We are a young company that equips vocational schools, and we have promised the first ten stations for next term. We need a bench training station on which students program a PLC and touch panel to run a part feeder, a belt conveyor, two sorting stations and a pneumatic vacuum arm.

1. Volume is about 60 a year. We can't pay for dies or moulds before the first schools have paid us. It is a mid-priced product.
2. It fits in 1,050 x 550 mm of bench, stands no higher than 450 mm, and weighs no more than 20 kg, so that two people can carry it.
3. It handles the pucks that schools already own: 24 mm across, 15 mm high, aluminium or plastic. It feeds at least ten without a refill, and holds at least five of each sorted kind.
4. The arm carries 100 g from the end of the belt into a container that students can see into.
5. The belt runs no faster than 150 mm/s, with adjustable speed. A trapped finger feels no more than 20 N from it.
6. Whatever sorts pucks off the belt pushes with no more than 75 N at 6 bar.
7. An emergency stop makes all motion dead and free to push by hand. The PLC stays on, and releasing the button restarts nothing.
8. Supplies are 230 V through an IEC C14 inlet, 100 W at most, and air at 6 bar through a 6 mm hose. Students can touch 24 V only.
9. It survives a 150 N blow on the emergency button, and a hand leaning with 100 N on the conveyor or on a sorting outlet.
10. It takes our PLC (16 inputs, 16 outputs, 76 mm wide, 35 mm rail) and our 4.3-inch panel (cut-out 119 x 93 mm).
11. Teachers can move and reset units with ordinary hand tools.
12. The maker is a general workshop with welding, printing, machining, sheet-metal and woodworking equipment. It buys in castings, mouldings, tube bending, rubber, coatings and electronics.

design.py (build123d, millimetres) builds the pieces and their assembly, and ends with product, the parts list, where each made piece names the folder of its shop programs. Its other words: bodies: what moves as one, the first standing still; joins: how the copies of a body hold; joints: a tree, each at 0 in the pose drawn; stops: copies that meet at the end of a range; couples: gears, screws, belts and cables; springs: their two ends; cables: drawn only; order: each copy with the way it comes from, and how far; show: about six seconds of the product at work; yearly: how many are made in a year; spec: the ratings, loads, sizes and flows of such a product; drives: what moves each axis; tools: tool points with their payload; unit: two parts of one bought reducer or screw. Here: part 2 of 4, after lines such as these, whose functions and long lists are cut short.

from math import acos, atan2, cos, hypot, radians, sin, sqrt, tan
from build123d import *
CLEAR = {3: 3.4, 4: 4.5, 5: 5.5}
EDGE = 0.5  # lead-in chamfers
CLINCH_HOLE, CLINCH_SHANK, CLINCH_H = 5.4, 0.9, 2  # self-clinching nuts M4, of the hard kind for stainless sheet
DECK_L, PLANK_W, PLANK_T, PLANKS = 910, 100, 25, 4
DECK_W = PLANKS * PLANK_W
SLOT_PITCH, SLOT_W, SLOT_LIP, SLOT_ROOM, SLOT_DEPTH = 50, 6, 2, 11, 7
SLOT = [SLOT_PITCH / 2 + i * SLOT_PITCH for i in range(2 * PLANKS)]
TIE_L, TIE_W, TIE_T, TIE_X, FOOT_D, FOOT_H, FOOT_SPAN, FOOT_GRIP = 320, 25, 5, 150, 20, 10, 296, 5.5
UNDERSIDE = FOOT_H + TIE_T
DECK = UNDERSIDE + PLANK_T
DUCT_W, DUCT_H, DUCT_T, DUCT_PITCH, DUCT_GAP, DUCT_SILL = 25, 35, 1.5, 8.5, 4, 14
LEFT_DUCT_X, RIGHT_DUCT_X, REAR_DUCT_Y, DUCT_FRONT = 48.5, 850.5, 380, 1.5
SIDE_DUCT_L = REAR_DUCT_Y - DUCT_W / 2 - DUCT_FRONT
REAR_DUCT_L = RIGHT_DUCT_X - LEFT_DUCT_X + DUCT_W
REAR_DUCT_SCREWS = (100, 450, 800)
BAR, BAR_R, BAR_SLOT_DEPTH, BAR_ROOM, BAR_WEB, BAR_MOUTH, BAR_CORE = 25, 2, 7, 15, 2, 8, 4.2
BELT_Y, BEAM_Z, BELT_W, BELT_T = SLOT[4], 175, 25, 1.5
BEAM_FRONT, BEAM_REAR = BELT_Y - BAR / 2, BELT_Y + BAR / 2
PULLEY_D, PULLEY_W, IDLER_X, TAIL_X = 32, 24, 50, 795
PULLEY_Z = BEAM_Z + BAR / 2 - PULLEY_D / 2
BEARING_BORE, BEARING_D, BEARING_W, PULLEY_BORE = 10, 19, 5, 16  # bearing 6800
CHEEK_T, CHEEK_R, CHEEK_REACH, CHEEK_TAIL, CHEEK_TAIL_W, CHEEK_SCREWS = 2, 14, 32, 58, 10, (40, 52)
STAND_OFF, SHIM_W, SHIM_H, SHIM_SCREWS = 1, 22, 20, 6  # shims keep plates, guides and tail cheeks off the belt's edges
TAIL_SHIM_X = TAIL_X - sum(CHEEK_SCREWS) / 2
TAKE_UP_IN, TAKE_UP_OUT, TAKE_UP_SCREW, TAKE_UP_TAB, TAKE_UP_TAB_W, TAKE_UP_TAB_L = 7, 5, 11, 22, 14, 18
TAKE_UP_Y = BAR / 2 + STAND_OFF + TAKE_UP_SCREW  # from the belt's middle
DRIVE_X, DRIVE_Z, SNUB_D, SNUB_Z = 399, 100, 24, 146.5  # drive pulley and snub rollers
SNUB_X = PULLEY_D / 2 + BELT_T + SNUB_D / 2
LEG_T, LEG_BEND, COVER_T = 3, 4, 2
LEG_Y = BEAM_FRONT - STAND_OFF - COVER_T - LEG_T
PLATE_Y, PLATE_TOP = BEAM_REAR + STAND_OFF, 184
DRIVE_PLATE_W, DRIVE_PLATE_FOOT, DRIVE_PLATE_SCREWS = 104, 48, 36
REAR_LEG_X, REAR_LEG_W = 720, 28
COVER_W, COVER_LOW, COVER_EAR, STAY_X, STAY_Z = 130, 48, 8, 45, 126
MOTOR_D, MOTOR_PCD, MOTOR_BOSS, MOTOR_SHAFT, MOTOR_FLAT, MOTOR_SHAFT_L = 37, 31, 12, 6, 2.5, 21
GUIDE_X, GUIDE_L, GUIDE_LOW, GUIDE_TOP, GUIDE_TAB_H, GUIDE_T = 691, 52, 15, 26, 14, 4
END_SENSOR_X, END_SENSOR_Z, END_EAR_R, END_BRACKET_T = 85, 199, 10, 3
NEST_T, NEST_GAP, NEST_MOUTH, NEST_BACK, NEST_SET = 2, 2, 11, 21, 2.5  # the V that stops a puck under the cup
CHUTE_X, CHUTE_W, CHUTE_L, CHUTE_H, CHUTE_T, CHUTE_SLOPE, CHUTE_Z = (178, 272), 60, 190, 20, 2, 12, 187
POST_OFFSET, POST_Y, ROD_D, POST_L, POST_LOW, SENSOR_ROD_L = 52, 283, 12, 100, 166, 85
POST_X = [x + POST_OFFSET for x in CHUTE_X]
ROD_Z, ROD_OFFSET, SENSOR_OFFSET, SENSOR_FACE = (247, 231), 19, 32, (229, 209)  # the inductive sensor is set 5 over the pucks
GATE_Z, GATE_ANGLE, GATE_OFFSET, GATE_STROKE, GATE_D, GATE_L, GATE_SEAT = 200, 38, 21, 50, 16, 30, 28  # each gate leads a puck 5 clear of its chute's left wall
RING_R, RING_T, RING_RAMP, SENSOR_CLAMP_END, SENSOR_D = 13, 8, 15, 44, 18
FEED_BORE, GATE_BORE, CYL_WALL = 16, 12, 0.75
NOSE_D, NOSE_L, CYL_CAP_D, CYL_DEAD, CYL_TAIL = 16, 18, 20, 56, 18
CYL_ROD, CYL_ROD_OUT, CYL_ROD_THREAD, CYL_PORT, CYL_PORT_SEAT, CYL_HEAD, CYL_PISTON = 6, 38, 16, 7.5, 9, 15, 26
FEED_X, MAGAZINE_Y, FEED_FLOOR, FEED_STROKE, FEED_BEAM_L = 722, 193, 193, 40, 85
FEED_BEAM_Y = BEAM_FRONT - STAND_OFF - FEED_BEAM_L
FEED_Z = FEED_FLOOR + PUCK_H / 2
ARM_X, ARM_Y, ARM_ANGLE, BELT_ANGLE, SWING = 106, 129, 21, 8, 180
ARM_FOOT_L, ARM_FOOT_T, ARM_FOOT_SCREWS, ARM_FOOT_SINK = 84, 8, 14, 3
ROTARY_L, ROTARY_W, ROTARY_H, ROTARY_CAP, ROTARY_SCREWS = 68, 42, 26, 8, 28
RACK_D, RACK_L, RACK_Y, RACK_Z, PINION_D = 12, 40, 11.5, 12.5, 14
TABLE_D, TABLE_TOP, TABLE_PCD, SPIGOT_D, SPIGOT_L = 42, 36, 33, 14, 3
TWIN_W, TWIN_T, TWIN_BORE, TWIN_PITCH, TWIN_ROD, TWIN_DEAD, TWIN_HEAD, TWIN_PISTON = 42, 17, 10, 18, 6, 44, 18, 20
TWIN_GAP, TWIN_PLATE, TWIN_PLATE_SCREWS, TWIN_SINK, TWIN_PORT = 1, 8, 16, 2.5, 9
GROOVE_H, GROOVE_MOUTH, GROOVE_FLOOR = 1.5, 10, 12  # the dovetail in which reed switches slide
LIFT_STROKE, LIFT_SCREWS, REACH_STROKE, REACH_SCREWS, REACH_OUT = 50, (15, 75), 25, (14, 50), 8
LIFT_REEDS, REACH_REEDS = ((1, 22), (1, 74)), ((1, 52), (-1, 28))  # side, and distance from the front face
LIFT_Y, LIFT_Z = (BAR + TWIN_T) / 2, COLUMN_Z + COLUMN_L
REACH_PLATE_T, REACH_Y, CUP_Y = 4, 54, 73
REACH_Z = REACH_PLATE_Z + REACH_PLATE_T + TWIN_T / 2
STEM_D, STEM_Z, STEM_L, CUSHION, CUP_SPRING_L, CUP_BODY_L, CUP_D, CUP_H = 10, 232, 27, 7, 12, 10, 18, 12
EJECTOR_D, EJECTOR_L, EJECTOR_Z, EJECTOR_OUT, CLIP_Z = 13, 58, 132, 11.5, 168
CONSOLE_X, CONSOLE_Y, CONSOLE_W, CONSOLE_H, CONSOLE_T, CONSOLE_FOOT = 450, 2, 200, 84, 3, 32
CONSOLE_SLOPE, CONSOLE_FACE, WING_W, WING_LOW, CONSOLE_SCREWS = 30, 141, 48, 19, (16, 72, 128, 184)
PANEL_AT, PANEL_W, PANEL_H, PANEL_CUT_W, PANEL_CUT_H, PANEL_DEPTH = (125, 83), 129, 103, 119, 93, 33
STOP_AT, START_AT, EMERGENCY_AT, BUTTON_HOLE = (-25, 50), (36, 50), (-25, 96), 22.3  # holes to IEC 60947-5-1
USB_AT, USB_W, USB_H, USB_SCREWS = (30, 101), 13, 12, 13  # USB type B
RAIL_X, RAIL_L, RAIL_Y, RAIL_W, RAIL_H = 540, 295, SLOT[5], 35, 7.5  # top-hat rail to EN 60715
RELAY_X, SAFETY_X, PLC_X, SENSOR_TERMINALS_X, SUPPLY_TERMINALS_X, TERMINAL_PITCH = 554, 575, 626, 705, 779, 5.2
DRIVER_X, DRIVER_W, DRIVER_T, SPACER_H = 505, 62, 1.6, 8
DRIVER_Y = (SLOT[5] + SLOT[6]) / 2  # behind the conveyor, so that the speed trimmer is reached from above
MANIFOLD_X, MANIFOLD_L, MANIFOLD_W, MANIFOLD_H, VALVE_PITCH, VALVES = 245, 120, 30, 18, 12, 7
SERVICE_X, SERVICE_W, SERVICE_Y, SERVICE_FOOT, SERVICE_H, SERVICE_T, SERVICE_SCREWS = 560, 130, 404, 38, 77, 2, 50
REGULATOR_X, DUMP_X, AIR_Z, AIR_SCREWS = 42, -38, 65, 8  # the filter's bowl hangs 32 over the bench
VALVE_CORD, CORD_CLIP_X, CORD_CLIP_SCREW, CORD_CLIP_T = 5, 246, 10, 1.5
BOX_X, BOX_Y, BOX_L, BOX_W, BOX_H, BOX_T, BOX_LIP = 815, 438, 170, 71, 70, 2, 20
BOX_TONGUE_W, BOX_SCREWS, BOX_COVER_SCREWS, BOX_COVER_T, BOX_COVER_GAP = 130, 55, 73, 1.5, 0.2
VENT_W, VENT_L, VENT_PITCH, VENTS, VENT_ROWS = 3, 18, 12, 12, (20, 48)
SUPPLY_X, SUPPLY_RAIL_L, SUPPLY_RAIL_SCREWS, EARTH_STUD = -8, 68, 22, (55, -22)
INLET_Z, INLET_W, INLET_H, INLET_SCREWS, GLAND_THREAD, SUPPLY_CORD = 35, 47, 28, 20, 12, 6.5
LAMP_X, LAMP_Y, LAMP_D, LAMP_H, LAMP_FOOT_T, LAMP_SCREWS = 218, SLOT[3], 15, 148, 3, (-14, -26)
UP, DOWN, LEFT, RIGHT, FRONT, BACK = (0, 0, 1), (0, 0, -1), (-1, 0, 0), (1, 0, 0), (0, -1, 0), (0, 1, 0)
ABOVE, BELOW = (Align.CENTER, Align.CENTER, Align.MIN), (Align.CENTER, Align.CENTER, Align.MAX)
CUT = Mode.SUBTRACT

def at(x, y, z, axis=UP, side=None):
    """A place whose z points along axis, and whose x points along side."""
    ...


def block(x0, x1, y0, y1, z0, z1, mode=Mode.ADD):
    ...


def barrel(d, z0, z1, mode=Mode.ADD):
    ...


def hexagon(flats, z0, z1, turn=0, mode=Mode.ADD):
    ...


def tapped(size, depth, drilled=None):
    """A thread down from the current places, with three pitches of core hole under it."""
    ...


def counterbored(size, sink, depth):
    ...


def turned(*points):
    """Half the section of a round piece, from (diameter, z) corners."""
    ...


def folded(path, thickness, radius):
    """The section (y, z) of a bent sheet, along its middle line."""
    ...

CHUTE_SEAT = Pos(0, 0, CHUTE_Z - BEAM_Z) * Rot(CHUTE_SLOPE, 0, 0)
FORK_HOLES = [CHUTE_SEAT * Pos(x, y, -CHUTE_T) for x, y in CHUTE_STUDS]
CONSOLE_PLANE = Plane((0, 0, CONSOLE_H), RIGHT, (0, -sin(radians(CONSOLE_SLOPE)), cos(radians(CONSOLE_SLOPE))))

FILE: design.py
def make_service_bracket():
    """Screwed under the rear plank, it carries the filter regulator and the dump valve; origin at the bottom of its rear face."""
    t = SERVICE_T
    with BuildPart() as bracket:
        extrude(folded([(-SERVICE_FOOT, t / 2), (-t / 2, t / 2), (-t / 2, SERVICE_H + t)], t, t), amount=SERVICE_W / 2, both=True)
        fillet(bracket.edges().filter_by(Axis.Y).group_by(Axis.Z)[-1], 4)
        with Locations(*[at(x, 0, AIR_Z, BACK) for x in (REGULATOR_X, DUMP_X)]), GridLocations(2 * AIR_SCREWS, 0, 2, 1):
            barrel(CLEAR[4], 0, -t, CUT)
        with Locations((0, SLOT[7] - SERVICE_Y)), GridLocations(2 * SERVICE_SCREWS, 0, 2, 1):
            barrel(CLEAR[4], 0, t, CUT)
    return bracket.part


def make_supply_tray():
    """The box's floor and ends, with lips for the cover and a tongue that is screwed under the rear plank."""
    t, end, top, side = BOX_T, (BOX_L - BOX_T) / 2, BOX_H - BOX_T / 2, BOX_W / 2
    half = [(BOX_L / 2 - BOX_LIP, top), (end, top), (end, t / 2)]
    with BuildPart() as tray:
        extrude(Rot(0, 0, -90) * folded([*half, *[(-x, z) for x, z in half[::-1]]], t, t), amount=side, both=True)
        with Locations((0, 0, BOX_H)), GridLocations(0, BOX_W, 1, 2):
            Box(BOX_L, 2 * t, 3 * t, align=BELOW, mode=CUT)  # room for the cover's bends
        with BuildSketch():
            with Locations((0, SLOT[7] - BOX_Y - 9)):
                RectangleRounded(BOX_TONGUE_W, BOX_Y - SLOT[7], 4, align=(Align.CENTER, Align.MIN))
        extrude(amount=t)
        with Locations(*[(x, SLOT[7] - BOX_Y) for x in (-BOX_SCREWS, BOX_SCREWS)], EARTH_STUD):
            barrel(CLEAR[4], 0, t, CUT)
        with Locations(*[(SUPPLY_X, y, 0) for y in (-SUPPLY_RAIL_SCREWS, SUPPLY_RAIL_SCREWS)], *[(x, 0, BOX_H - t) for x in (-BOX_COVER_SCREWS, BOX_COVER_SCREWS)]):
            barrel(CLINCH_HOLE, 0, t, CUT)
        with Locations(at(-BOX_L / 2, 0, INLET_Z, LEFT)):
            barrel(GLAND_THREAD + 0.2, 0, -t, CUT)
        with BuildSketch(Plane.YZ.offset(BOX_L / 2)):
            with Locations((0, INLET_Z)):
                RectangleRounded(INLET_W, INLET_H, 1)
                with GridLocations(0, 2 * INLET_SCREWS, 1, 2):
                    Circle(CLEAR[3] / 2)
        extrude(amount=-t, mode=CUT)
    return tray.part


def make_supply_cover():
    """The box's top, front and back; the vents are too narrow for a finger. Origin as the tray's."""
    t = BOX_COVER_T
    side, top, low = BOX_W / 2 + BOX_COVER_GAP + t / 2, BOX_H + t / 2, BOX_T + 2 * BOX_COVER_GAP
    with BuildPart() as cover:
        extrude(folded([(-side, low), (-side, top), (side, top), (side, low)], t, t), amount=BOX_L / 2, both=True)
        fillet(cover.edges().filter_by(Axis.Y).group_by(Axis.Z)[0], 1)
        with Locations((0, 0, BOX_H)), GridLocations(2 * BOX_COVER_SCREWS, 0, 2, 1):
            barrel(CLEAR[4], 0, t, CUT)
        with BuildSketch(Plane.XZ):
            with Locations(*[(0, z) for z in VENT_ROWS]), GridLocations(VENT_PITCH, 0, VENTS, 1):
                SlotOverall(VENT_L, VENT_W, rotation=90)
        extrude(amount=-BOX_W, mode=CUT)
    return cover.part


def make_motor_driver():
    with BuildPart() as board:
        Box(DRIVER_W, DRIVER_W, DRIVER_T, align=ABOVE)
        with GridLocations(SLOT_PITCH, SLOT_PITCH, 2, 2):
            Hole(4.3 / 2)
    return board.part


# ---------------------------------------------------------------- standard parts
KEY = {3: 2.5, 4: 3, 5: 4}


def make_cap_screw(size, length):
    with BuildPart() as screw:
        barrel({3: 5.5, 4: 7, 5: 8.5}[size], 0, size)
        chamfer(screw.edges().group_by(Axis.Z)[-1], size / 10)
        barrel(size, 0, -length)
        hexagon(KEY[size], 0.45 * size, size, mode=CUT)
    return screw.part


def make_button_screw(size, length):
    head, high = 1.9 * size, 0.55 * size
    with BuildPart() as screw:
        with BuildSketch(Plane.XZ):
            with BuildLine():
                Polyline((0.2 * head, high), (0, high), (0, -length), (size / 2, -length), (size / 2, 0), (head / 2, 0), (head / 2, 0.15 * high))
                RadiusArc((head / 2, 0.15 * high), (0.2 * head, high), -0.6 * head)
            make_face()
        revolve(axis=Axis.Z)
        hexagon(0.62 * size, 0.4 * high, high, mode=CUT)
    return screw.part


def make_flat_screw(size, length):
    head = 2.24 * size
    with BuildPart() as screw:
        revolve(turned((0, 0), (0, -length), (size, -length), (size, (size - head) / 2), (head, 0)), Axis.Z)
        hexagon(0.62 * size, -0.45 * size, 0, mode=CUT)
    return screw.part


def make_set_screw(size, length):
    with BuildPart() as screw:
        barrel(size, 0, -length)
        chamfer(screw.edges().group_by(Axis.Z)[0], 0.12 * size)
        hexagon(size / 2, -2, 0, mode=CUT)
    return screw.part


def make_nut(size, flats, height):
    corner = flats / cos(radians(30))
    drop = (corner - flats) / 2 * tan(radians(30))
    with BuildPart() as nut:
        hexagon(flats, 0, height)
        revolve(turned((size, 0), (flats - 0.2, 0), (corner + 0.2, drop), (corner + 0.2, height - drop), (flats - 0.2, height), (size, height)), Axis.Z, mode=Mode.INTERSECT)
    return nut.part


def make_ring(bore, outside, height):
    with BuildPart() as ring:
        barrel(outside, 0, height)
        Hole(bore / 2)
    return ring.part


NUT_TOP, NUT_LOW = -0.5, -5


def make_slot_nut():
    """Origin on the face of the profile, x along its slot; a sprung ball bears on the slot's floor and holds it where it is set."""
    with BuildPart() as nut:
        block(-4, 7.5, -5, 5, NUT_LOW, -SLOT_LIP)
        block(-4, 7.5, 0.1 - SLOT_W / 2, SLOT_W / 2 - 0.1, -SLOT_LIP, NUT_TOP)
        with Locations((5, 0, 2.2 - SLOT_DEPTH)):
            Sphere(2.2)
        Hole(4 / 2)
    return nut.part


def make_clinch_nut():
    with BuildPart() as nut:
        barrel(7.9, 0, CLINCH_H)
        barrel(CLINCH_HOLE, 0, -CLINCH_SHANK)
        Hole(4 / 2)
    return nut.part


WELD_STUD_L = 25


def make_weld_stud():
    with BuildPart() as stud:
        barrel(5.5, 0, -0.8)
        barrel(4, 0, -WELD_STUD_L)
    return stud.part


def make_rubber_foot():
    with BuildPart() as foot:
        revolve(turned((CLEAR[4], 0), (CLEAR[4], -FOOT_GRIP), (9, -FOOT_GRIP), (9, -FOOT_H), (FOOT_D - 3, -FOOT_H), (FOOT_D, 0)), Axis.Z)
    return foot.part


# ---------------------------------------------------------------- bought units
DUCT_LID_T, DUCT_SKIRT = 1.2, 6.5
LEFT_DUCT = Pos(LEFT_DUCT_X, DUCT_FRONT, DECK) * Rot(0, 0, 90)
RIGHT_DUCT = Pos(RIGHT_DUCT_X, DUCT_FRONT, DECK) * Rot(0, 0, 90)
REAR_DUCT_X = LEFT_DUCT_X - DUCT_W / 2
REAR_DUCT = Pos(REAR_DUCT_X, REAR_DUCT_Y, DECK)
SIDE_DUCT_SCREWS = (SLOT[0], SLOT[6])


def duct(length, screws, openings=()):
    """Along x from its end; openings are (x, width, side) where fingers are broken out of a wall."""
    half, top = DUCT_W / 2, DUCT_H - DUCT_LID_T
    neck = DUCT_H - DUCT_SKIRT
    wall = [(half, 0), (half, neck - 2), (half - 1.8, neck), (half - 1.8, neck + 2), (half - 1.3, neck + 2), (half - 1.8, top), (half - 3, top), (half - 3, neck - 0.6), (half - DUCT_T, neck - 2.6), (half - DUCT_T, DUCT_T)]
    with BuildPart() as part:
        with BuildSketch(Plane.YZ):
            Polygon(*wall, *[(-y, z) for y, z in wall[::-1]], align=None)
        extrude(amount=length)
        with Locations(*[(DUCT_PITCH * i, 0, DUCT_SILL) for i in range(1, int(length / DUCT_PITCH))]):
            Box(DUCT_GAP, DUCT_W, DUCT_H, align=ABOVE, mode=CUT)
        for x, width, side in openings:
            block(x - width / 2, x + width / 2, side * half, 0, DUCT_T, DUCT_H, CUT)
        with Locations(*screws):
            barrel(CLEAR[4], 0, DUCT_T, CUT)
    return part.part


def rear_gap(x):
    """The nearest gap between two fingers of the rear duct."""
    return REAR_DUCT_X + DUCT_PITCH * round((x - REAR_DUCT_X) / DUCT_PITCH)


def side_gap(y):
    return DUCT_FRONT + DUCT_PITCH * round((y - DUCT_FRONT) / DUCT_PITCH)


OPENING = 2 * DUCT_PITCH + DUCT_GAP  # two fingers broken out
VALVE_GAP, SENSOR_GAP, AIR_GAP, SAFETY_GAP, PLC_GAP, TERMINAL_GAP, BOX_GAP, SUPPLY_GAP = map(rear_gap, (240, 350, 452, SAFETY_X, 620, 665, 690, 800))
FEEDER_GAP = side_gap(197)


def make_left_duct():
    return duct(SIDE_DUCT_L, [(y - DUCT_FRONT, 0) for y in SIDE_DUCT_SCREWS])


def make_right_duct():
    return duct(SIDE_DUCT_L, [(y - DUCT_FRONT, 0) for y in SIDE_DUCT_SCREWS], [(FEEDER_GAP - DUCT_FRONT, OPENING, 1)])


def make_rear_duct():
    corners_out = [(x - REAR_DUCT_X, DUCT_W - 2 * DUCT_T, -1) for x in (LEFT_DUCT_X, RIGHT_DUCT_X)]
    fingers_out = [(x - REAR_DUCT_X, OPENING, side) for side, gaps in ((-1, (VALVE_GAP, SENSOR_GAP, SAFETY_GAP, PLC_GAP, TERMINAL_GAP, SUPPLY_GAP)), (1, (AIR_GAP, BOX_GAP))) for x in gaps]
    return duct(REAR_DUCT_L, [(x - REAR_DUCT_X, SLOT[7] - REAR_DUCT_Y) for x in REAR_DUCT_SCREWS], corners_out + fingers_out)


def make_duct_lid(length):
    half, low = DUCT_W / 2, DUCT_H - DUCT_SKIRT
    skirt = [(half - 1.2, DUCT_H - DUCT_LID_T), (half - 1.2, low + 1.9), (half - 1.7, low + 1.9), (half - 1.2, low), (half, low), (half, DUCT_H - 0.5), (half - 0.5, DUCT_H)]
    with BuildPart() as lid:
        with BuildSketch(Plane.YZ):
            Polygon(*skirt, *[(-y, z) for y, z in skirt[::-1]], align=None)
        extrude(amount=length)
    return lid.part


def belt_face(grow):
    """The area inside the belt's face; wheels are (x, z, radius), negative where the belt's back runs on them."""
    inside, back = PULLEY_D / 2 + grow, grow - SNUB_D / 2 - BELT_T
    wheels = [(IDLER_X, PULLEY_Z, inside), (TAIL_X, PULLEY_Z, inside), (DRIVE_X + SNUB_X, SNUB_Z, back), (DRIVE_X, DRIVE_Z, inside), (DRIVE_X - SNUB_X, SNUB_Z, back)]
    spans = []
    for (x0, z0, r0), (x1, z1, r1) in zip(wheels, wheels[1:] + wheels[:1]):
        normal = atan2(z1 - z0, x1 - x0) + acos((r0 - r1) / hypot(x1 - x0, z1 - z0))
        spans.append([Vector(x + r * cos(normal), z + r * sin(normal)) for x, z, r in ((x0, z0, r0), (x1, z1, r1))])
    with BuildSketch() as face:
        with BuildLine():
            for (start, end), (following, _) in zip(spans, spans[1:] + spans[:1]):
                Line(start, end)
                TangentArc(end, following, tangent=end - start)
        make_face()
    return face.sketch


def make_belt():
    with BuildPart() as belt:
        with BuildSketch(Plane.XZ):
            add(belt_face(BELT_T))
            add(belt_face(0), mode=CUT)
        extrude(amount=BELT_W / 2, both=True)
    return belt.part


GEARBOX_L, MOTOR_L, MOTOR_TABS = 27, 72, 12


def make_gearmotor():
    with BuildPart() as motor:
        barrel(MOTOR_D, 0, -GEARBOX_L)
        barrel(34, -GEARBOX_L, -MOTOR_L)
        barrel(MOTOR_BOSS, -MOTOR_L - 3, LEG_T)
        with Locations((0, 0, -MOTOR_L)), GridLocations(2 * MOTOR_TABS, 0, 2, 1):
            Box(0.8, 4, 5, align=BELOW)
        barrel(MOTOR_SHAFT + 0.05, -12, LEG_T, CUT)
        with PolarLocations(MOTOR_PCD / 2, 4, 45):
            barrel(3, 0, -7, CUT)
    return motor.part


def make_motor_shaft():
    with BuildPart() as shaft:
        barrel(MOTOR_SHAFT, -11.9, MOTOR_SHAFT_L)
        block(MOTOR_FLAT, MOTOR_SHAFT, -MOTOR_SHAFT, MOTOR_SHAFT, 6, MOTOR_SHAFT_L, CUT)
    return shaft.part


def cylinder_ports(stroke):
    return [at(0, CYL_PORT_SEAT, -z, BACK) for z in (CYL_PORT, CYL_DEAD + stroke - CYL_PORT)]


def make_cylinder(bore, stroke):
    """Origin on the shoulder behind the nose; the rod leaves toward +z, the ports look toward +y."""
    end, tube = -CYL_DEAD - stroke, bore + 2 * CYL_WALL
    with BuildPart() as body:
        revolve(turned((CYL_ROD + 0.05, NOSE_L), (CYL_ROD + 0.05, -CYL_HEAD), (bore, -CYL_HEAD), (bore, end + CYL_HEAD), (0, end + CYL_HEAD), (0, end - CYL_TAIL),
                       (NOSE_D - 2, end - CYL_TAIL), (NOSE_D, end - CYL_TAIL + 1), (NOSE_D, end), (CYL_CAP_D, end), (CYL_CAP_D, end + CYL_HEAD + 2), (tube, end + CYL_HEAD + 4),
                       (tube, -CYL_HEAD - 4), (CYL_CAP_D, -CYL_HEAD - 2), (CYL_CAP_D, 0), (NOSE_D, 0), (NOSE_D, NOSE_L - 1), (NOSE_D - 2, NOSE_L)), Axis.Z)
        with Locations((0, 0, end - 1)), GridLocations(NOSE_D, 0, 2, 1):
            Box(4, NOSE_D, CYL_TAIL, align=BELOW, mode=CUT)
        with Locations(at(0, 0, end - 9, RIGHT)):
            Hole(6 / 2)
        with Locations(*cylinder_ports(stroke)):
            barrel(10, 0, 2, CUT)
            barrel(5, 0, -4.5, CUT)
        with Locations((0, bore / 2 - 1.5)):
            barrel(1.5, -CYL_PORT, end + CYL_PORT, CUT)
    return body.part


def make_cylinder_rod(bore, stroke):
    """Retracted; the piston's two grooves carry its seals."""
    front = -CYL_HEAD - stroke
    with BuildPart() as rod:
        barrel(bore - 0.05, front, front - CYL_PISTON)
        with Locations((0, 0, front - 5), (0, 0, front - CYL_PISTON + 5)):
            Torus(bore / 2, 1.2, mode=CUT)
        barrel(CYL_ROD, front, CYL_ROD_OUT)
    return rod.part


THROTTLE_OUTLET = (17, 0, 7)


def make_throttle(knob):
    """An M5 elbow flow control for 4 mm hose; the hose leaves toward +x. One without a knob has a sunk needle, and keeps its height when it is set."""
    with BuildPart() as valve:
        barrel(5, -3.5, 0)
        hexagon(8, 0, 2.5)
        barrel(9, 2.5, 11.5)
        hexagon(6, 11.5, 13.5)
        if knob:
            barrel(2.5, 13.5, 19)
            barrel(5, 19, 22)
        else:
            barrel(3.5, 12.5, 13.5, CUT)
            block(-1.5, 1.5, -0.3, 0.3, 11.5, 13, CUT)
        with Locations(at(*THROTTLE_OUTLET, RIGHT)):
            barrel(8.4, -THROTTLE_OUTLET[0], -2.5)
            barrel(6, -2.5, -1)
            barrel(8, -1, 0)
            barrel(4, -8, 0, CUT)
    return valve.part


TWIN_SIDE = TWIN_W / 2 - GROOVE_H


def dovetail(play=0):
    """The section of the switch groove, from its floor toward +y; play takes a strip off its floor."""
    floor = GROOVE_FLOOR / 2 - (GROOVE_FLOOR - GROOVE_MOUTH) / 2 * play / GROOVE_H
    with BuildSketch() as section:
        Polygon((-floor, play), (floor, play), (GROOVE_MOUTH / 2, GROOVE_H), (-GROOVE_MOUTH / 2, GROOVE_H), align=None)
    return section.sketch


def twin_ports(stroke):
    return [at(-TWIN_SIDE, 0, -z, LEFT, UP) for z in (TWIN_PORT, TWIN_DEAD + stroke - TWIN_PORT + 2)]


def twin_reeds(reeds):
    return [at(side * TWIN_SIDE, 0, -z, (side, 0, 0), UP) for side, z in reeds]


REACH_TAPS = [at(0, -TWIN_T / 2, -z, FRONT) for z in REACH_SCREWS]


def make_twin_cylinder(stroke, screws=(), taps=()):
    """Origin in the middle of the front face; the rods leave toward +z, and it lies on its -y face."""
    length = TWIN_DEAD + stroke
    with BuildPart() as body:
        with BuildSketch():
            RectangleRounded(TWIN_W, TWIN_T, 1.2)
            with PolarLocations(TWIN_SIDE, 2):
                add(dovetail(), rotation=-90, mode=CUT)
        extrude(amount=-length)
        with GridLocations(TWIN_PITCH, 0, 2, 1):
            barrel(TWIN_ROD + 0.05, 0, -TWIN_HEAD, CUT)
            barrel(TWIN_BORE, -TWIN_HEAD, -TWIN_HEAD - stroke - TWIN_PISTON, CUT)
            barrel(TWIN_BORE + 1.5, -length, 2.5 - length, CUT)
        for z in screws:
            with Locations(at(0, TWIN_T / 2, -z, BACK)):
                counterbored(4, TWIN_SINK, TWIN_T)
        for place in taps:
            with Locations(place):
                tapped(4, 8)
        with Locations(*twin_ports(stroke)):
            barrel(5, 0, -4.2, CUT)
            barrel(1.5, 0, -TWIN_SIDE - TWIN_PITCH / 2, CUT)
        with Locations(at(TWIN_SIDE - 2.5, TWIN_T / 2, -length / 2, BACK)):
            barrel(2.5, 0, -1, CUT)  # a plugged air way
    return body.part


def make_twin_rods(stroke, out):
    """Two pistons and rods, and the end plate that joins them."""
    front, face = out - TWIN_HEAD - stroke, out + TWIN_GAP + TWIN_PLATE
    with BuildPart() as rods:
        block(0.5 - TWIN_W / 2, TWIN_W / 2 - 0.5, 1 - TWIN_T / 2, TWIN_T / 2 - 1, face - TWIN_PLATE, face)
        chamfer(rods.edges().filter_by(Axis.Z), 0.5)
        with GridLocations(TWIN_PITCH, 0, 2, 1):
            barrel(TWIN_ROD, front, face - TWIN_PLATE)
            barrel(TWIN_BORE - 0.05, front, front - TWIN_PISTON)
        with Locations(end_plate_face(out, stroke == REACH_STROKE)), GridLocations(2 * TWIN_PLATE_SCREWS, 0, 2, 1):
            barrel(3, 0, -7, CUT)
    return rods.part


def end_plate_face(out, edge):
    """The face of the end plate that takes the screws: its front, or its upper edge."""
    face = out + TWIN_GAP + TWIN_PLATE
    return at(0, TWIN_T / 2 - 1, face - TWIN_PLATE / 2, BACK) if edge else at(0, 0, face)


REED_H, REED_TAIL, REED_NOSE, REED_PLAY, REED_SCREW = 7.5, -15, 7, 0.2, 8


def make_reed_switch():
    """Slides along its groove to the switching point; its screw bears on the groove's floor and wedges the dovetail. The lead leaves toward -x."""
    with BuildPart() as switch:
        block(REED_TAIL, REED_NOSE, -4.5, 4.5, GROOVE_H, REED_H)
        chamfer(switch.edges().group_by(Axis.Z)[-1], 0.6)
        extrude(Plane.YZ.offset(REED_TAIL) * dovetail(REED_PLAY), amount=REED_NOSE - REED_TAIL, dir=RIGHT)
        Hole(3 / 2)
        with Locations((-9, 0)):
            barrel(2.5, REED_H, REED_H + 0.8)
    return switch.part


FEED_TUBE_D = FEED_BORE + 2 * CYL_WALL
BAND_SWITCH_Y, BAND_SWITCH_W, BAND_T = FEED_TUBE_D / 2 + 3.5, 7, 0.5


def make_band_switch():
    """Lies along a cylinder's barrel; its lead leaves toward -z."""
    with BuildPart() as switch:
        with Locations((0, BAND_SWITCH_Y, -12)):
            Box(BAND_SWITCH_W, BAND_SWITCH_W, 21, align=ABOVE)
    return switch.part


def make_switch_band():
    """A strap round barrel and switch."""
    with BuildSketch() as held:
        Circle(FEED_TUBE_D / 2)
        with Locations((0, BAND_SWITCH_Y)):
            Rectangle(BAND_SWITCH_W, BAND_SWITCH_W)
        make_hull()
    with BuildPart() as band:
        with BuildSketch():
            offset(held.sketch, BAND_T)
        extrude(amount=4, both=True)
        extrude(held.sketch, amount=4, both=True, mode=CUT)
    return band.part


def make_band_screw():
    """The strap's worm and its housing, on top of the switch."""
    seat = BAND_SWITCH_Y + BAND_SWITCH_W / 2 + BAND_T
    with BuildPart() as screw:
        block(-5, 5, seat, seat + 5, -4, 4)
        with Locations(at(0, seat + 2.8, 0, LEFT)):
            barrel(3, 5, 9)
            barrel(5, 9, 11.5)
    return screw.part


RACK_TRAVEL = PINION_D / 2 * radians(SWING)
RACK_AT = RACK_TRAVEL / 2 - PINION_D / 2 * radians(ARM_ANGLE - BELT_ANGLE)
ROTARY_PORTS = [at(side * (ROTARY_L + ROTARY_CAP) / 2, ROTARY_W / 2, 6, BACK) for side in (-1, 1)]
ROTARY_GROOVE = (ROTARY_W / 2 - GROOVE_H, ROTARY_H - 8)  # in the rear face
ROTARY_REEDS = [at(side * 8, *ROTARY_GROOVE, BACK, (-side, 0, 0)) for side in (-1, 1)]
TOP_BEARING_Z, LOW_BEARING_Z = 20, 0.5


def rotary_section():
    with BuildSketch() as section:
        with Locations((0, ROTARY_H / 2)):
            RectangleRounded(ROTARY_W, ROTARY_H, 1)
        with Locations((-ROTARY_W / 2, ROTARY_H / 2)), GridLocations(0, 11, 1, 2):
            Rectangle(4, 3.5, mode=CUT)
        with Locations(ROTARY_GROOVE):
            add(dovetail(), rotation=-90, mode=CUT)
    return section.sketch


def make_rotary_body():
    with BuildPart() as body:
        with BuildSketch(Plane.YZ):
            add(rotary_section())
            with Locations((0, RACK_Z)), GridLocations(2 * RACK_Y, 0, 2, 1):
                Circle(RACK_D / 2, mode=CUT)
        extrude(amount=ROTARY_L / 2, both=True)
        barrel(19, 0, LOW_BEARING_Z + 5, CUT)
        barrel(PINION_D + 2, 0, ROTARY_H, CUT)
        barrel(24, TOP_BEARING_Z, ROTARY_H, CUT)
        with Locations((0, 0, ROTARY_H)):
            with GridLocations(2 * ROTARY_SCREWS, 0, 2, 1):
                counterbored(4, 6.5, ROTARY_H)
            with GridLocations(2 * ROTARY_SCREWS, 24, 2, 2):
                barrel(3, 0, -4, CUT)  # dowel holes
    return body.part


def make_rotary_cap(side):
    """The end cap at -x is plain; the one at +x carries the two stop screws with their lock nuts."""
    inner, outer = side * ROTARY_L / 2, side * (ROTARY_L / 2 + ROTARY_CAP)
    with BuildPart() as cap:
        extrude(Plane.YZ.offset(inner) * rotary_section(), amount=ROTARY_CAP, dir=(side, 0, 0))
        with Locations(at(outer, 0, ROTARY_H / 2, (side, 0, 0))), GridLocations(16, ROTARY_H - 5, 2, 2):
            barrel(6, 0, -3, CUT)  # the cap's four screws, sunk in notches
            barrel(4.5, -3, -0.5)
            hexagon(2, -2, 0, mode=CUT)
        with Locations(ROTARY_PORTS[side > 0]):
            barrel(5, 0, -4.2, CUT)
        if side > 0:
            with Locations(at(outer, 0, RACK_Z, RIGHT)), GridLocations(2 * RACK_Y, 0, 2, 1):
                barrel(5, RACK_L / 2 + RACK_TRAVEL / 2 - outer, 9)
                hexagon(8, 0, 3)
    return cap.part


def make_rotary_table():
    """The table and its pinion shaft; the pinion stands at its pitch diameter."""
    with BuildPart() as table:
        revolve(turned((0, LOW_BEARING_Z), (10, LOW_BEARING_Z), (10, LOW_BEARING_Z + 5), (PINION_D - 0.1, LOW_BEARING_Z + 5), (PINION_D - 0.1, TOP_BEARING_Z), (15, TOP_BEARING_Z),
                       (15, TOP_BEARING_Z + 5), (17.5, TOP_BEARING_Z + 5), (17.5, ROTARY_H + 0.5), (TABLE_D - 2, ROTARY_H + 0.5), (TABLE_D - 2, ROTARY_H + 4), (TABLE_D, ROTARY_H + 4),
                       (TABLE_D, TABLE_TOP), (SPIGOT_D, TABLE_TOP), (SPIGOT_D, TABLE_TOP - SPIGOT_L - 1), (0, TABLE_TOP - SPIGOT_L - 1)), Axis.Z)
        with Locations((0, 0, TABLE_TOP)), PolarLocations(TABLE_PCD / 2, 4):
            barrel(3, 0, -7.5, CUT)
        with Locations((0, 0, TABLE_TOP - 3)), PolarLocations(TABLE_D / 2, 36):
            Box(0.6, 0.5, 4, mode=CUT)  # a tick every 10 degrees
    return table.part


def make_rack_piston():
    """Along z; the flat toward -y is the rack's pitch plane."""
    with BuildPart() as rack:
        Cylinder((RACK_D - 0.05) / 2, RACK_L)
        block(-RACK_D, RACK_D, PINION_D / 2 - RACK_Y, -RACK_D, 4 - RACK_L / 2, RACK_L / 2 - 4, CUT)
    return rack.part


def make_plunger_sleeve():
    with BuildPart() as sleeve:
        barrel(STEM_D, 0, STEM_L)
        Hole(6.05 / 2)
    return sleeve.part


CUP_NECK, CUP_BARB = 4.5, 1.2  # the cup is stretched over a barb
CUP_PORT = (14, 0, -CUP_SPRING_L - CUP_BODY_L / 2)


def make_plunger():
    """Hangs in the sleeve by its head; the 6 mm vacuum hose pushes into its side."""
    low = -CUP_SPRING_L - CUP_BODY_L
    with BuildPart() as plunger:
        hexagon(8, STEM_L, STEM_L + 2)
        with Locations((0, 0, STEM_L + 2)):
            Sphere(3.4)  # cap nut
        barrel(6, STEM_L, -CUSHION)
        barrel(7, -CUSHION, -CUP_SPRING_L)
        barrel(12, -CUP_SPRING_L, low)
        barrel(6, low, low - CUP_NECK)
        with Locations((0, 0, low - CUP_NECK)):
            Cone(5.5 / 2, 7 / 2, CUP_BARB, align=BELOW)
        with Locations(at(*CUP_PORT, RIGHT)):
            barrel(9.5, 0, -CUP_PORT[0])
            barrel(6, 0, -8, CUT)
            barrel(2, 0, -CUP_PORT[0], CUT)
        barrel(2.5, low - CUP_NECK - CUP_BARB, CUP_PORT[2] + 1.5, CUT)
    return plunger.part


def make_suction_cup():
    """A bellows cup; origin in the plane of its lip."""
    with BuildPart() as cup:
        revolve(turned((CUP_D - 1.4, 0), (CUP_D, 0), (CUP_D, 0.5), (10, 3.5), (CUP_D - 1, 6), (CUP_D - 1, 6.8), (11, 9), (11, CUP_H), (5.9, CUP_H), (5.9, 7.8), (CUP_D - 4, 6.4), (7, 3.5)), Axis.Z)
    return cup.part


def make_vacuum_ejector():
    with BuildPart() as ejector:
        revolve(turned((4, 0), (10, 0), (10, 3), (EJECTOR_D, 4), (EJECTOR_D, EJECTOR_L - 4), (10, EJECTOR_L - 3), (10, EJECTOR_L), (6, EJECTOR_L), (6, EJECTOR_L - 10), (1.5, EJECTOR_L - 10), (1.5, 10), (4, 10)), Axis.Z)
        with Locations(*[(0, -EJECTOR_D / 2, 13 + 2.5 * i) for i in range(7)]):
            Box(EJECTOR_D, 3, 1, mode=CUT)  # exhaust silencer
    return ejector.part


def make_ejector_clip():
    """Origin on the column's rear face, z away from it."""
    with BuildPart() as clip:
        block(-10, 10, -20, 20, 0, 3)
        with Locations(at(0, 0, EJECTOR_OUT, BACK)):
            for y in (-8, 12):
                barrel(EJECTOR_D + 3, y - 3, y + 3)
                block(-4, 4, 0, EJECTOR_OUT, y - 3, y + 3)
            barrel(EJECTOR_D, -20, 20, CUT)
            block(-5, 5, 0, -EJECTOR_D, -20, 20, CUT)
        with Locations((0, 2, 3)):
            counterbored(4, 0.5, 3)
    return clip.part


SENSOR_THREAD, SENSOR_L, PLUG_Z, PLUG_OUTLET = 46, 68, 62, (27, 0, 25)


def make_barrel_sensor():
    """M18 x 1, with an M12 connector; origin on its face."""
    with BuildPart() as sensor:
        revolve(turned((0, 0), (SENSOR_D - 2, 0), (SENSOR_D, 1), (SENSOR_D, SENSOR_THREAD), (SENSOR_D - 1.2, SENSOR_THREAD), (SENSOR_D - 1.2, 56), (11, 58), (11, PLUG_Z), (12, PLUG_Z), (12, SENSOR_L), (0, SENSOR_L)), Axis.Z)
    return sensor.part


def make_sensor_plug():
    """An angled M12 plug; its lead leaves toward +x."""
    with BuildPart() as plug:
        barrel(9, SENSOR_L - PLUG_Z, 17)
        barrel(12, 17, PLUG_OUTLET[2] + 5)
        fillet(plug.edges().group_by(Axis.Z)[-1], 3)
        with Locations(at(0, 0, PLUG_OUTLET[2] - 0.01, RIGHT)):
            Cone(4.9, 3.2, PLUG_OUTLET[0], align=ABOVE)
    return plug.part


def make_plug_nut():
    with BuildPart() as nut:
        barrel(14.5, 0, 13)
        chamfer(nut.edges().filter_by(GeomType.CIRCLE), EDGE)
        with Locations((0, 0, 6.5)), PolarLocations(14.5 / 2, 24):
            Box(0.6, 0.6, 8, rotation=(0, 0, 45), mode=CUT)  # knurl
        barrel(12, 0, SENSOR_L - PLUG_Z, CUT)
        Hole(9 / 2)
    return nut.part


SMALL_SENSOR_L = 24


def make_small_sensor():
    """M8 x 1; origin on its face."""
    with BuildPart() as sensor:
        barrel(8, 0, SMALL_SENSOR_L - 4)
        barrel(6, 0, SMALL_SENSOR_L)
    return sensor.part


PANEL_SIDE, JACK_X, JACK_L = (PANEL_CUT_W - 0.6) / 2, PANEL_CUT_W / 2 + 4.2, 20
PANEL_BEZEL, PANEL_PORTS = 6, ((-30, -PANEL_CUT_H / 2 + 14), (0, -PANEL_CUT_H / 2 + 14), (-45, 20))


def make_touch_panel():
    half = PANEL_SIDE
    with BuildPart() as panel:
        with BuildSketch():
            RectangleRounded(PANEL_W, PANEL_H, 6)
        extrude(amount=PANEL_BEZEL - 0.8)
        with BuildSketch():
            RectangleRounded(2 * half, PANEL_CUT_H - 0.6, 3)
        extrude(amount=-PANEL_DEPTH)
        for side in (-1, 1):  # undercut pockets for the clamps
            block(side * half, side * (half - 3), -6, 6, -20, -12, CUT)
            block(side * (half - 1.5), side * (half - 3), -6, 6, -23, -12, CUT)
        with Locations(*[(x, y, -PANEL_DEPTH) for x, y in PANEL_PORTS]):
            Box(14, 8, 2, align=BELOW)  # supply, RS-485 and USB sockets
    return panel.part


SCREEN_W, SCREEN_H, SCREEN_RISE = 95, 54, 2


def make_panel_front():
    with BuildPart() as front:
        with BuildSketch():
            RectangleRounded(PANEL_W - 2, PANEL_H - 2, 5)
        extrude(amount=0.8)
        with Locations((0, SCREEN_RISE, 0.5)):
            Box(SCREEN_W + 7, SCREEN_H + 8, 1, align=ABOVE, mode=CUT)
            Box(SCREEN_W, SCREEN_H, 2, mode=CUT)
    return front.part


def make_touch_screen():
    with BuildPart() as screen:
        with Locations((0, SCREEN_RISE)):
            Box(SCREEN_W, SCREEN_H, 0.5, align=ABOVE)
    return screen.part


def make_panel_clamp():
    """Hooks into the panel's side; its jack screw bears on the back of the console."""
    with BuildPart() as clamp:
        block(PANEL_SIDE - 2.9, JACK_X + 4, -5.9, 5.9, -20, -16)
        block(PANEL_SIDE - 2.9, PANEL_SIDE - 1.6, -5.9, 5.9, -22.9, -16)
        with Locations((JACK_X, 0)):
            barrel(4, -20, -16, CUT)
    return clamp.part


BEZEL_H, COLLAR_H = 10, 8

def make_button_bezel():
    with BuildPart() as bezel:
        barrel(29, 0, BEZEL_H)
        chamfer(bezel.edges().group_by(Axis.Z)[-1], 1)
        barrel(22, 0, -CONSOLE_T - COLLAR_H)
        barrel(24, 3, BEZEL_H, CUT)
    return bezel.part


def make_button_cap():
    with BuildPart() as cap:
        barrel(23.8, 3, BEZEL_H + 2)
        fillet(cap.edges().group_by(Axis.Z)[-1], 1.2)
    return cap.part


def make_mushroom():
    with BuildPart() as head:
        revolve(turned((0, 3), (23.8, 3), (23.8, BEZEL_H + 2), (28, BEZEL_H + 2), (28, 24), (40, 26), (40, 34), (34, 37.5), (30, 37.5), (29, 38.5), (0, 39)), Axis.Z)
        fillet(head.edges().filter_by(GeomType.CIRCLE).group_by(SortBy.RADIUS)[-1], 2)
    return head.part


def make_contact_block(depth):
    """Screws onto the button's barrel from behind the console; origin on the console's back."""
    with BuildPart() as contacts:
        barrel(30, 0, -COLLAR_H - 1)
        block(-15, 15, -19, 19, -COLLAR_H - 1, -depth)
        chamfer(contacts.edges().filter_by(Axis.X).group_by(Axis.Z)[0], 4)
        block(-1, 1, -19, 19, -20, -depth, CUT)
        with Locations((0, 0, -depth + 10)), GridLocations(30, 38, 2, 2):
            Box(10, 8, 6, mode=CUT)  # terminal pockets
        with Locations((0, 0, -COLLAR_H - 9)), GridLocations(30, 0, 2, 1):
            Box(1.6, 38, 1, mode=CUT)  # seam between holder and contacts
        barrel(22, 0, -COLLAR_H - 1, CUT)
    return contacts.part


USB_DEPTH = 26


def make_usb_socket():
    with BuildPart() as socket:
        with BuildSketch():
            SlotOverall(2 * USB_SCREWS + 9, 14)
        extrude(amount=-8)
        block(-8, 8, -6.5, 6.5, -8, -USB_DEPTH)
        block(-6, 6, -5.5, 5.5, 0, CONSOLE_T)
        block(-4.2, 4.2, -3.9, 3.9, -7, CONSOLE_T, CUT)
        block(-2.8, 2.8, -1.6, 1.6, -7, CONSOLE_T - 1)
        with GridLocations(2 * USB_SCREWS, 0, 2, 1):
            barrel(3, 0, -8, CUT)
    return socket.part


RAIL_SCREWS = (12, RAIL_L - 12)


def make_rail(length, screws):
    side = [(12.5, 1), (12.5, RAIL_H), (RAIL_W / 2, RAIL_H), (RAIL_W / 2, RAIL_H - 1), (13.5, RAIL_H - 1), (13.5, 0)]
    with BuildPart() as rail:
        with BuildSketch(Plane.YZ):
            Polygon(*side, *[(-y, z) for y, z in side[::-1]], align=None)
        extrude(amount=length)
        with Locations(*[(x, 0) for x in screws]):
            Hole(CLEAR[4] / 2)
    return rail.part


def rail_unit(width, depth, height, shoulder, terminals, faces=(BACK,)):
    """A housing that snaps on the rail; terminals are (x, z) of the wire entries in each of the faces."""
    half, flange = depth / 2, RAIL_W / 2
    side = [(0, RAIL_H), (flange + 0.1, RAIL_H), (flange + 0.1, RAIL_H - 1.05), (flange - 0.5, RAIL_H - 1.05), (flange + 0.6, RAIL_H - 4), (flange + 1.8, RAIL_H - 4), (flange + 1.8, RAIL_H), (half, RAIL_H),
            (half, RAIL_H + shoulder), (half - 12, RAIL_H + shoulder), (half - 14, RAIL_H + height)]
    with BuildPart() as unit:
        with BuildSketch(Plane.YZ):
            Polygon(*side[1:], *[(-y, z) for y, z in side[:0:-1]], align=None)
        extrude(amount=width / 2, both=True)
        with Locations(*[at(x, face[1] * half, z, face) for x, z in terminals for face in faces]):
            barrel(2.6, 0, -6, CUT)
        with Locations(*[(x, face[1] * (half - 5), RAIL_H + shoulder) for x in sorted({x for x, z in terminals}) for face in faces]):
            barrel(2.8, 0, -3, CUT)
    return unit.part


def rows(count, pitch, *heights):
    return [(pitch * (i - (count - 1) / 2), z) for z in heights for i in range(count)]


RAIL_UNITS = {  # middle on the rail, width, depth, height, shoulder, terminals
    "Relay": (RELAY_X, 15.8, 76, 56, 36, rows(2, 7, 36, 22)),
    "Safety relay": (SAFETY_X, 22.5, 90, 75, 50, rows(4, 5, 48, 38, 28, 18)),
    "PLC": (PLC_X, 76, 90, 58, 44, rows(20, 3.6, 42, 28)),
    "Sensor terminals": (SENSOR_TERMINALS_X, 15 * TERMINAL_PITCH, 62, 44, 36, rows(15, TERMINAL_PITCH, 36, 22)),
    "Supply terminals": (SUPPLY_TERMINALS_X, 12 * TERMINAL_PITCH, 62, 44, 36, rows(12, TERMINAL_PITCH, 36, 22)),
}


def make_rail_unit(name):
    return rail_unit(*RAIL_UNITS[name][1:])


SUPPLY_DEPTH, SUPPLY_ENTRIES = 90, rows(2, 10, 30)


def make_power_supply():
    """Mains enters at +y, and 24 V leaves at -y."""
    return rail_unit(70, SUPPLY_DEPTH, 55, 34, SUPPLY_ENTRIES, (BACK, FRONT))


GLAND_IN, GLAND_L = 9, 15


def make_cable_gland():
    with BuildPart() as gland:
        barrel(GLAND_THREAD, 0, -GLAND_IN)
        hexagon(15, 0, 4)
        barrel(GLAND_THREAD, 4, 6)
        hexagon(15, 6, 12)
        barrel(13, 12, GLAND_L)
        Hole(SUPPLY_CORD / 2)
    return gland.part


def make_cord_clip():
    """Origin under its screw; the cord runs along y."""
    ring = VALVE_CORD + 2 * CORD_CLIP_T
    with BuildPart() as clip:
        block(-CORD_CLIP_SCREW, 5, -5, 5, 0, 2 * CORD_CLIP_T)
        with Locations(at(-CORD_CLIP_SCREW, 0, ring / 2, BACK)):
            barrel(ring, -5, 5)
            barrel(VALVE_CORD, -5, 5, CUT)
        barrel(CLEAR[4], 0, ring, CUT)
    return clip.part


VALVE_Y = [BELT_Y + VALVE_PITCH * (i - (VALVES - 1) / 2) for i in range(VALVES)]
VALVE_PORTS, VALVE_TOP, MANIFOLD_PLUG = (-8, 5), 26, (20, 52, 9)


def make_manifold():
    """Supply and exhaust galleries run along y; a wiring trough under the coils ends in one multi-core socket."""
    end = MANIFOLD_L / 2
    with BuildPart() as manifold:
        block(-MANIFOLD_W / 2, MANIFOLD_W / 2, -end, end, 0, MANIFOLD_H)
        block(MANIFOLD_W / 2, 42, -MANIFOLD_PLUG[1], MANIFOLD_PLUG[1], 0, MANIFOLD_H)
        with Locations(at(-8, end, 9, BACK)):
            barrel(11, 0, 10)
            barrel(6, 10, -MANIFOLD_L + 10, CUT)
        with Locations(at(8, -end, 9, FRONT)):
            Cone(5.5, 4, 12, align=ABOVE)  # exhaust silencer
        with Locations((0, 0, MANIFOLD_H)), GridLocations(0, 2 * SLOT_PITCH, 1, 2):
            counterbored(4, 4, MANIFOLD_H)
    return manifold.part


def make_valve():
    with BuildPart() as valve:
        block(-18, 42, -5.3, 5.3, 0, 18)
        block(14, 15, -5.3, 5.3, 3, 18, CUT)
        with Locations(*[(x, 0) for x in VALVE_PORTS]):
            barrel(8.5, 18, VALVE_TOP)
            barrel(4, 16, VALVE_TOP, CUT)
        with Locations((20, 0)):
            barrel(3, 18, 19)  # manual override
    return valve.part


def make_blanking_plug():
    with BuildPart() as plug:
        barrel(4.04, -9, 0)
        barrel(6, 0, 8)
    return plug.part


AIR_AXIS, AIR_BODY, AIR_FITTING = 14, 13, 12


def air_port(side):
    """The mouth of a push-in fitting on the regulator or the dump valve."""
    return at(side[0] * (AIR_BODY + AIR_FITTING), AIR_AXIS, 0, side)


def air_unit(*sides):
    """The body that both have, with fittings on these sides; origin on its mounting face, y to the rear."""
    with BuildPart() as body:
        block(-AIR_BODY, AIR_BODY, 0, 2 * AIR_AXIS, -AIR_BODY, AIR_BODY)
        with Locations(*map(air_port, sides)):
            barrel(12, 0, -AIR_FITTING)
            barrel(6, 0, -AIR_FITTING, CUT)
        with Locations(at(0, 0, 0, FRONT)), GridLocations(2 * AIR_SCREWS, 0, 2, 1):
            barrel(4, 0, -8, CUT)
    return body.part


def make_regulator():
    """Filter regulator with gauge and key lock; the compressor's hose comes from the rear, into an elbow on the slide valve."""
    with BuildPart() as unit:
        add(air_unit(LEFT))
        with Locations((0, AIR_AXIS)):
            barrel(18, AIR_BODY, 24)
            barrel(22, 24, 40)
            barrel(10, 40, 43)  # the knob's lock, with its keyhole
            block(-0.6, 0.6, -3, 3, 41, 43, CUT)
            barrel(23, -AIR_BODY, -46)
            barrel(8, -46, -53)
        with Locations(at(0, 2 * AIR_AXIS, 0, BACK)):
            barrel(26, 0, 10)
        with Locations(at(AIR_BODY, AIR_AXIS, 0, RIGHT)):
            barrel(12, 0, 44)
            barrel(20, 6, 24)
        with Locations(at(AIR_BODY + 37, AIR_AXIS, 0, BACK)):
            barrel(11, 0, 22)
            barrel(6, 22, 10, CUT)
    return unit.part


DUMP_PLUG = (-21, AIR_AXIS, 26)


def make_dump_valve():
    """With its coil dead it shuts the supply and vents the manifold; it fills it again slowly."""
    with BuildPart() as unit:
        add(air_unit(LEFT, RIGHT))
        with Locations((0, AIR_AXIS)):
            block(-11, 11, -11, 11, AIR_BODY, 36)
            barrel(10, 36, 39)
            block(DUMP_PLUG[0], -11, -6, 6, 19, 33)
            with Locations((0, 0, -AIR_BODY)):
                Cone(5, 7, 20, align=BELOW)  # exhaust silencer
    return unit.part


INLET_DEPTH = 24


def make_mains_inlet():
    """IEC 60320 C14 with fuse drawer, rocker and insulating boot; origin on the box's outer face, z outward."""
    with BuildPart() as inlet:
        with BuildSketch():
            RectangleRounded(INLET_W + 4, 2 * INLET_SCREWS + 8, 4)
        extrude(amount=3)
        with BuildSketch():
            RectangleRounded(INLET_W - 0.6, INLET_H - 0.6, 2)
        extrude(amount=-INLET_DEPTH)
        block(-20, -3.5, -12.2, 12.2, -15, 3, CUT)
        with Locations((-14, 0), (-10, 7), (-10, -7)):
            block(-2, 2, -1, 1, -15, -1)
        block(0, 8, -11, 11, 3, 4)
        block(11, 21, -8, 8, 3, 7)
        with GridLocations(0, 2 * INLET_SCREWS, 1, 2):
            barrel(CLEAR[3], 0, 3, CUT)
    return inlet.part


def make_signal_lamp():
    with BuildPart() as lamp:
        with BuildSketch():
            SlotCenterPoint((LAMP_SCREWS[-1] / 2, 0), (0, 0), LAMP_D + 3)
        extrude(amount=LAMP_FOOT_T)
        revolve(turned((0, 0), (LAMP_D, 0), (LAMP_D, LAMP_H - 1), (LAMP_D - 2, LAMP_H), (0, LAMP_H)), Axis.Z)
        with Locations(*[(x, 0) for x in LAMP_SCREWS]):
            barrel(CLEAR[4], 0, LAMP_FOOT_T, CUT)
    return lamp.part


def make_tie_mount():
    with BuildPart() as mount:
        block(-10, 10, -10, 10, 0, 1.5)
        block(-5, 5, -5, 5, 1.5, 4.5)
        block(-5, 5, -2, 2, 1.5, 3.2, CUT)
    return mount.part


def make_cable_tie(bore):
    with BuildPart() as tie:
        barrel(bore + 2, -1.8, 1.8)
        block(bore / 2, bore / 2 + 4.5, -2.2, 2.2, -2.8, 2.8)
        Hole(bore / 2)
    return tie.part


LUG_T, LUG_L, LOCK_WASHER_T = 0.8, 16, 0.5


def make_earth_lug():
    with BuildPart() as lug:
        barrel(8, 0, LUG_T)
        block(0, LUG_L, -2, 2, 0, LUG_T)
        block(LUG_L / 2, LUG_L, -2, 2, 0, 4)
        Hole(4.3 / 2)
    return lug.part


# ---------------------------------------------------------------- places
ARM = Pos(ARM_X, ARM_Y, 0) * Rot(0, 0, ARM_ANGLE)
ROTARY = Pos(ARM_X, ARM_Y, DECK + ARM_FOOT_T)
LIFT = ARM * Pos(0, LIFT_Y, LIFT_Z)
REACH = ARM * at(0, REACH_Y, REACH_Z, BACK, LEFT)
STEM = ARM * Pos(0, CUP_Y + REACH_OUT, STEM_Z)
CLIP = ARM * at(0, -BAR / 2, CLIP_Z, FRONT)
EJECTOR = ARM * Pos(0, -BAR / 2 - EJECTOR_OUT, EJECTOR_Z)
FEEDER = at(FEED_X, FEED_BEAM_Y - NOSE_L, FEED_Z, BACK)
BAND_SWITCH = FEEDER * Pos(0, 0, -29) * Rot(0, 0, 180)
MAGAZINE_SENSOR = at(FEED_X + BAR / 2 + 0.5, MAGAZINE_Y, FEED_Z, RIGHT)
END_SENSOR = at(END_SENSOR_X, BEAM_REAR + CHEEK_T + NEST_T, END_SENSOR_Z, BACK)
CYL_CLAMPS = [Pos(x, POST_Y, GATE_Z) * Rot(0, 0, -GATE_ANGLE) for x in POST_X]
GATES = [clamp * at(-GATE_OFFSET, 0, 0, FRONT) for clamp in CYL_CLAMPS]
CROSS_CLAMPS = [Pos(x, POST_Y, z) for x, z in zip(POST_X, ROD_Z)]
SENSOR_CLAMPS = [Pos(x + ROD_OFFSET - SENSOR_OFFSET, BELT_Y, z) for x, z in zip(POST_X, ROD_Z)]
SENSORS = [Pos(x + ROD_OFFSET - SENSOR_OFFSET, BELT_Y, z) for x, z in zip(POST_X, SENSOR_FACE)]
FORKS = [Pos(x, BEAM_FRONT, BEAM_Z) for x in CHUTE_X]
CHUTES = [fork * CHUTE_SEAT for fork in FORKS]
WELD_STUDS = [fork * place for fork in FORKS for place in FORK_HOLES]
MOTOR = at(DRIVE_X, PLATE_Y + LEG_T, DRIVE_Z, FRONT)
DRIVE_PULLEY = at(DRIVE_X, BELT_Y, DRIVE_Z, BACK)
ROLLERS = [at(x, BELT_Y, z, BACK) for x, z in ((IDLER_X, PULLEY_Z), (TAIL_X, PULLEY_Z), (DRIVE_X - SNUB_X, SNUB_Z), (DRIVE_X + SNUB_X, SNUB_Z))]
BEARINGS = [place * turn * Pos(0, 0, PULLEY_W / 2 - BEARING_W) for place in ROLLERS for turn in (Rot(180, 0, 0), Rot(0, 0, 0))]
DRIVE_BEARING = at(DRIVE_X, BELT_Y - PULLEY_W / 2, DRIVE_Z, BACK)
COVER = at(DRIVE_X, LEG_Y + LEG_T + COVER_T, DRIVE_Z, FRONT)
STAYS = [at(DRIVE_X + side * STAY_X, BELT_Y, STAY_Z, BACK) for side in (-1, 1)]
TAKE_UPS = [at(TAIL_X + TAKE_UP_TAB, BELT_Y + side * TAKE_UP_Y, PULLEY_Z, RIGHT) for side in (-1, 1)]
MOUNT = at(FEED_X, FEED_BEAM_Y - NOSE_L, FEED_Z, FRONT)
FACE = Pos(CONSOLE_X, CONSOLE_Y, DECK) * CONSOLE_PLANE.location
PANEL = FACE * Pos(*PANEL_AT)
BUTTONS = [FACE * Pos(*place) for place in (STOP_AT, START_AT, EMERGENCY_AT)]
USB = FACE * Pos(*USB_AT, -CONSOLE_T)
SERVICE = Pos(SERVICE_X, SERVICE_Y, UNDERSIDE - SERVICE_T)
REGULATOR, DUMP = (SERVICE * Pos(x, 0, AIR_Z) for x in (REGULATOR_X, DUMP_X))
BOX = Pos(BOX_X, BOX_Y, UNDERSIDE - BOX_T)
SUPPLY = BOX * Pos(SUPPLY_X, 0, BOX_T) * Rot(0, 0, -90)
INLET = BOX * at(BOX_L / 2, 0, INLET_Z, RIGHT)
GLAND = BOX * at(-BOX_L / 2, 0, INLET_Z, LEFT)
STUD = BOX * at(*EARTH_STUD, BOX_T, UP, BACK)
CONSOLE_NUTS = [Pos(CONSOLE_X + x, SLOT[0], DECK + CONSOLE_T) for x in CONSOLE_SCREWS]
SUPPLY_RAIL_NUTS = [BOX * at(SUPPLY_X, side * SUPPLY_RAIL_SCREWS, 0, DOWN) for side in (-1, 1)]
BOX_COVER_NUTS = [BOX * at(side * BOX_COVER_SCREWS, 0, BOX_H - BOX_T, DOWN) for side in (-1, 1)]
MANIFOLD = Pos(MANIFOLD_X, BELT_Y, DECK)
DRIVER = Pos(DRIVER_X, DRIVER_Y, DECK + SPACER_H)
TIES = (TIE_X, DECK_L - TIE_X)
FEET = [at(x, DECK_W / 2 + side * FOOT_SPAN / 2, FOOT_H) for x in TIES for side in (-1, 1)]
STRIPS = [Pos(0, DECK_W / 2, DECK), Pos(DECK_L, DECK_W / 2, DECK) * Rot(0, 0, 180)]

# Flow controls in the order: front and rear port of feeder, gate 1, gate 2; then of swivel, lift, reach
THROTTLES = [cylinder * port * Rot(0, 0, turn) for cylinder, stroke, turns in ((FEEDER, FEED_STROKE, (90, -90)), (GATES[0], GATE_STROKE, (50, 0)), (GATES[1], GATE_STROKE, (180, 0)))
             for port, turn in zip(cylinder_ports(stroke), turns)]
ARM_THROTTLES = [*[ROTARY * port * Rot(0, 0, turn) for port, turn in zip(ROTARY_PORTS, (12, 0))], *[LIFT * port * Rot(0, 0, turn) for port, turn in zip(twin_ports(LIFT_STROKE), (180, 0))],
                 *[REACH * port * Rot(0, 0, -90) for port in twin_ports(REACH_STROKE)]]
REEDS = [*[ROTARY * place for place in ROTARY_REEDS], *[LIFT * place for place in twin_reeds(LIFT_REEDS)],
         *[REACH * place * Rot(0, 0, turn) for place, turn in zip(twin_reeds(REACH_REEDS), (180, 0))]]

# The corners that tied bundles follow
SENSOR_BUNDLE = [(336, 225, 298), (364, 226, 298), (368, 240, 264), (367, 250, 228), (366, 260, 180), (366, 272, 110), (364, 286, 49), (361, 316, 47), (357, 338, 47), (352, 352, 47)]
CONSOLE_BUNDLE = [(434, 50, 104), (441, 18, 100), (455, 16, 60), (462, 38, 50.5), (459, 62, 50.5), (453, 82, 50.5), (458, 102, 50.5), (505, 112, 52), (590, 122, 47), (660, FEEDER_GAP, 47), (790, FEEDER_GAP, 47)]
FEEDER_BUNDLE = [(FEED_X, 60, 156), (FEED_X, 59, 141), (FEED_X, 90, 107), (FEED_X + 30, 150, 70), (790, FEEDER_GAP - 2, 62)]
ARM_BUNDLE = [(248, 149, 112), (262, 148, 52), (210, 138, 52), (206, 126, 152), (154, 116, 144)]  # its arch takes up the swing


def ties(bundle, *stations):
    """Places along a bundle; 2.5 is halfway between its corners 2 and 3."""
    spans = [(Vector(bundle[int(s)]), Vector(bundle[int(s) + 1]) - bundle[int(s)], s % 1) for s in stations]
    return [Plane(start + span * share, span.cross(Vector(0, 1, 1)), span).location for start, span, share in spans]


CABLE_TIES = ties(SENSOR_BUNDLE, 1.5, 2.5, 3.35, 6.8, 7.5, 8.5) + ties(FEEDER_BUNDLE, 0.5)
BUNDLE_TIES = ties(CONSOLE_BUNDLE, 0.5, 3.5, 5.5) + ties(SENSOR_BUNDLE, 0.2)
OVER_REACH = [(-4, -14, 256), (-11, 20, 252), (8, 64, 257)]  # the vacuum hose lies on the reach cylinder
HOSE_TIE = ARM * ties(OVER_REACH, 0.5)[0]


def pair(x, half):
    return (x - half, x + half)


def on_deck(*points):
    return [at(x, y, DECK) for x, y in points]


def on_beam(side, *xs):
    return [at(x, BELT_Y + side[1] * BAR / 2, BEAM_Z, side) for x in xs]


def shims(side, *xs):
    """The two screws of each shim."""
    return on_beam(side, *[screw for x in xs for screw in pair(x, SHIM_SCREWS)])


CHEEK_XS = [IDLER_X + x for x in CHEEK_SCREWS]
PLATE_XS = (*pair(DRIVE_X, DRIVE_PLATE_SCREWS), REAR_LEG_X)
SHIMS = [at(x, PLATE_Y, BEAM_Z, FRONT) for x in PLATE_XS] + [at(x, y, BEAM_Z, FRONT) for x in (GUIDE_X, TAIL_SHIM_X) for y in (BEAM_FRONT, PLATE_Y)]
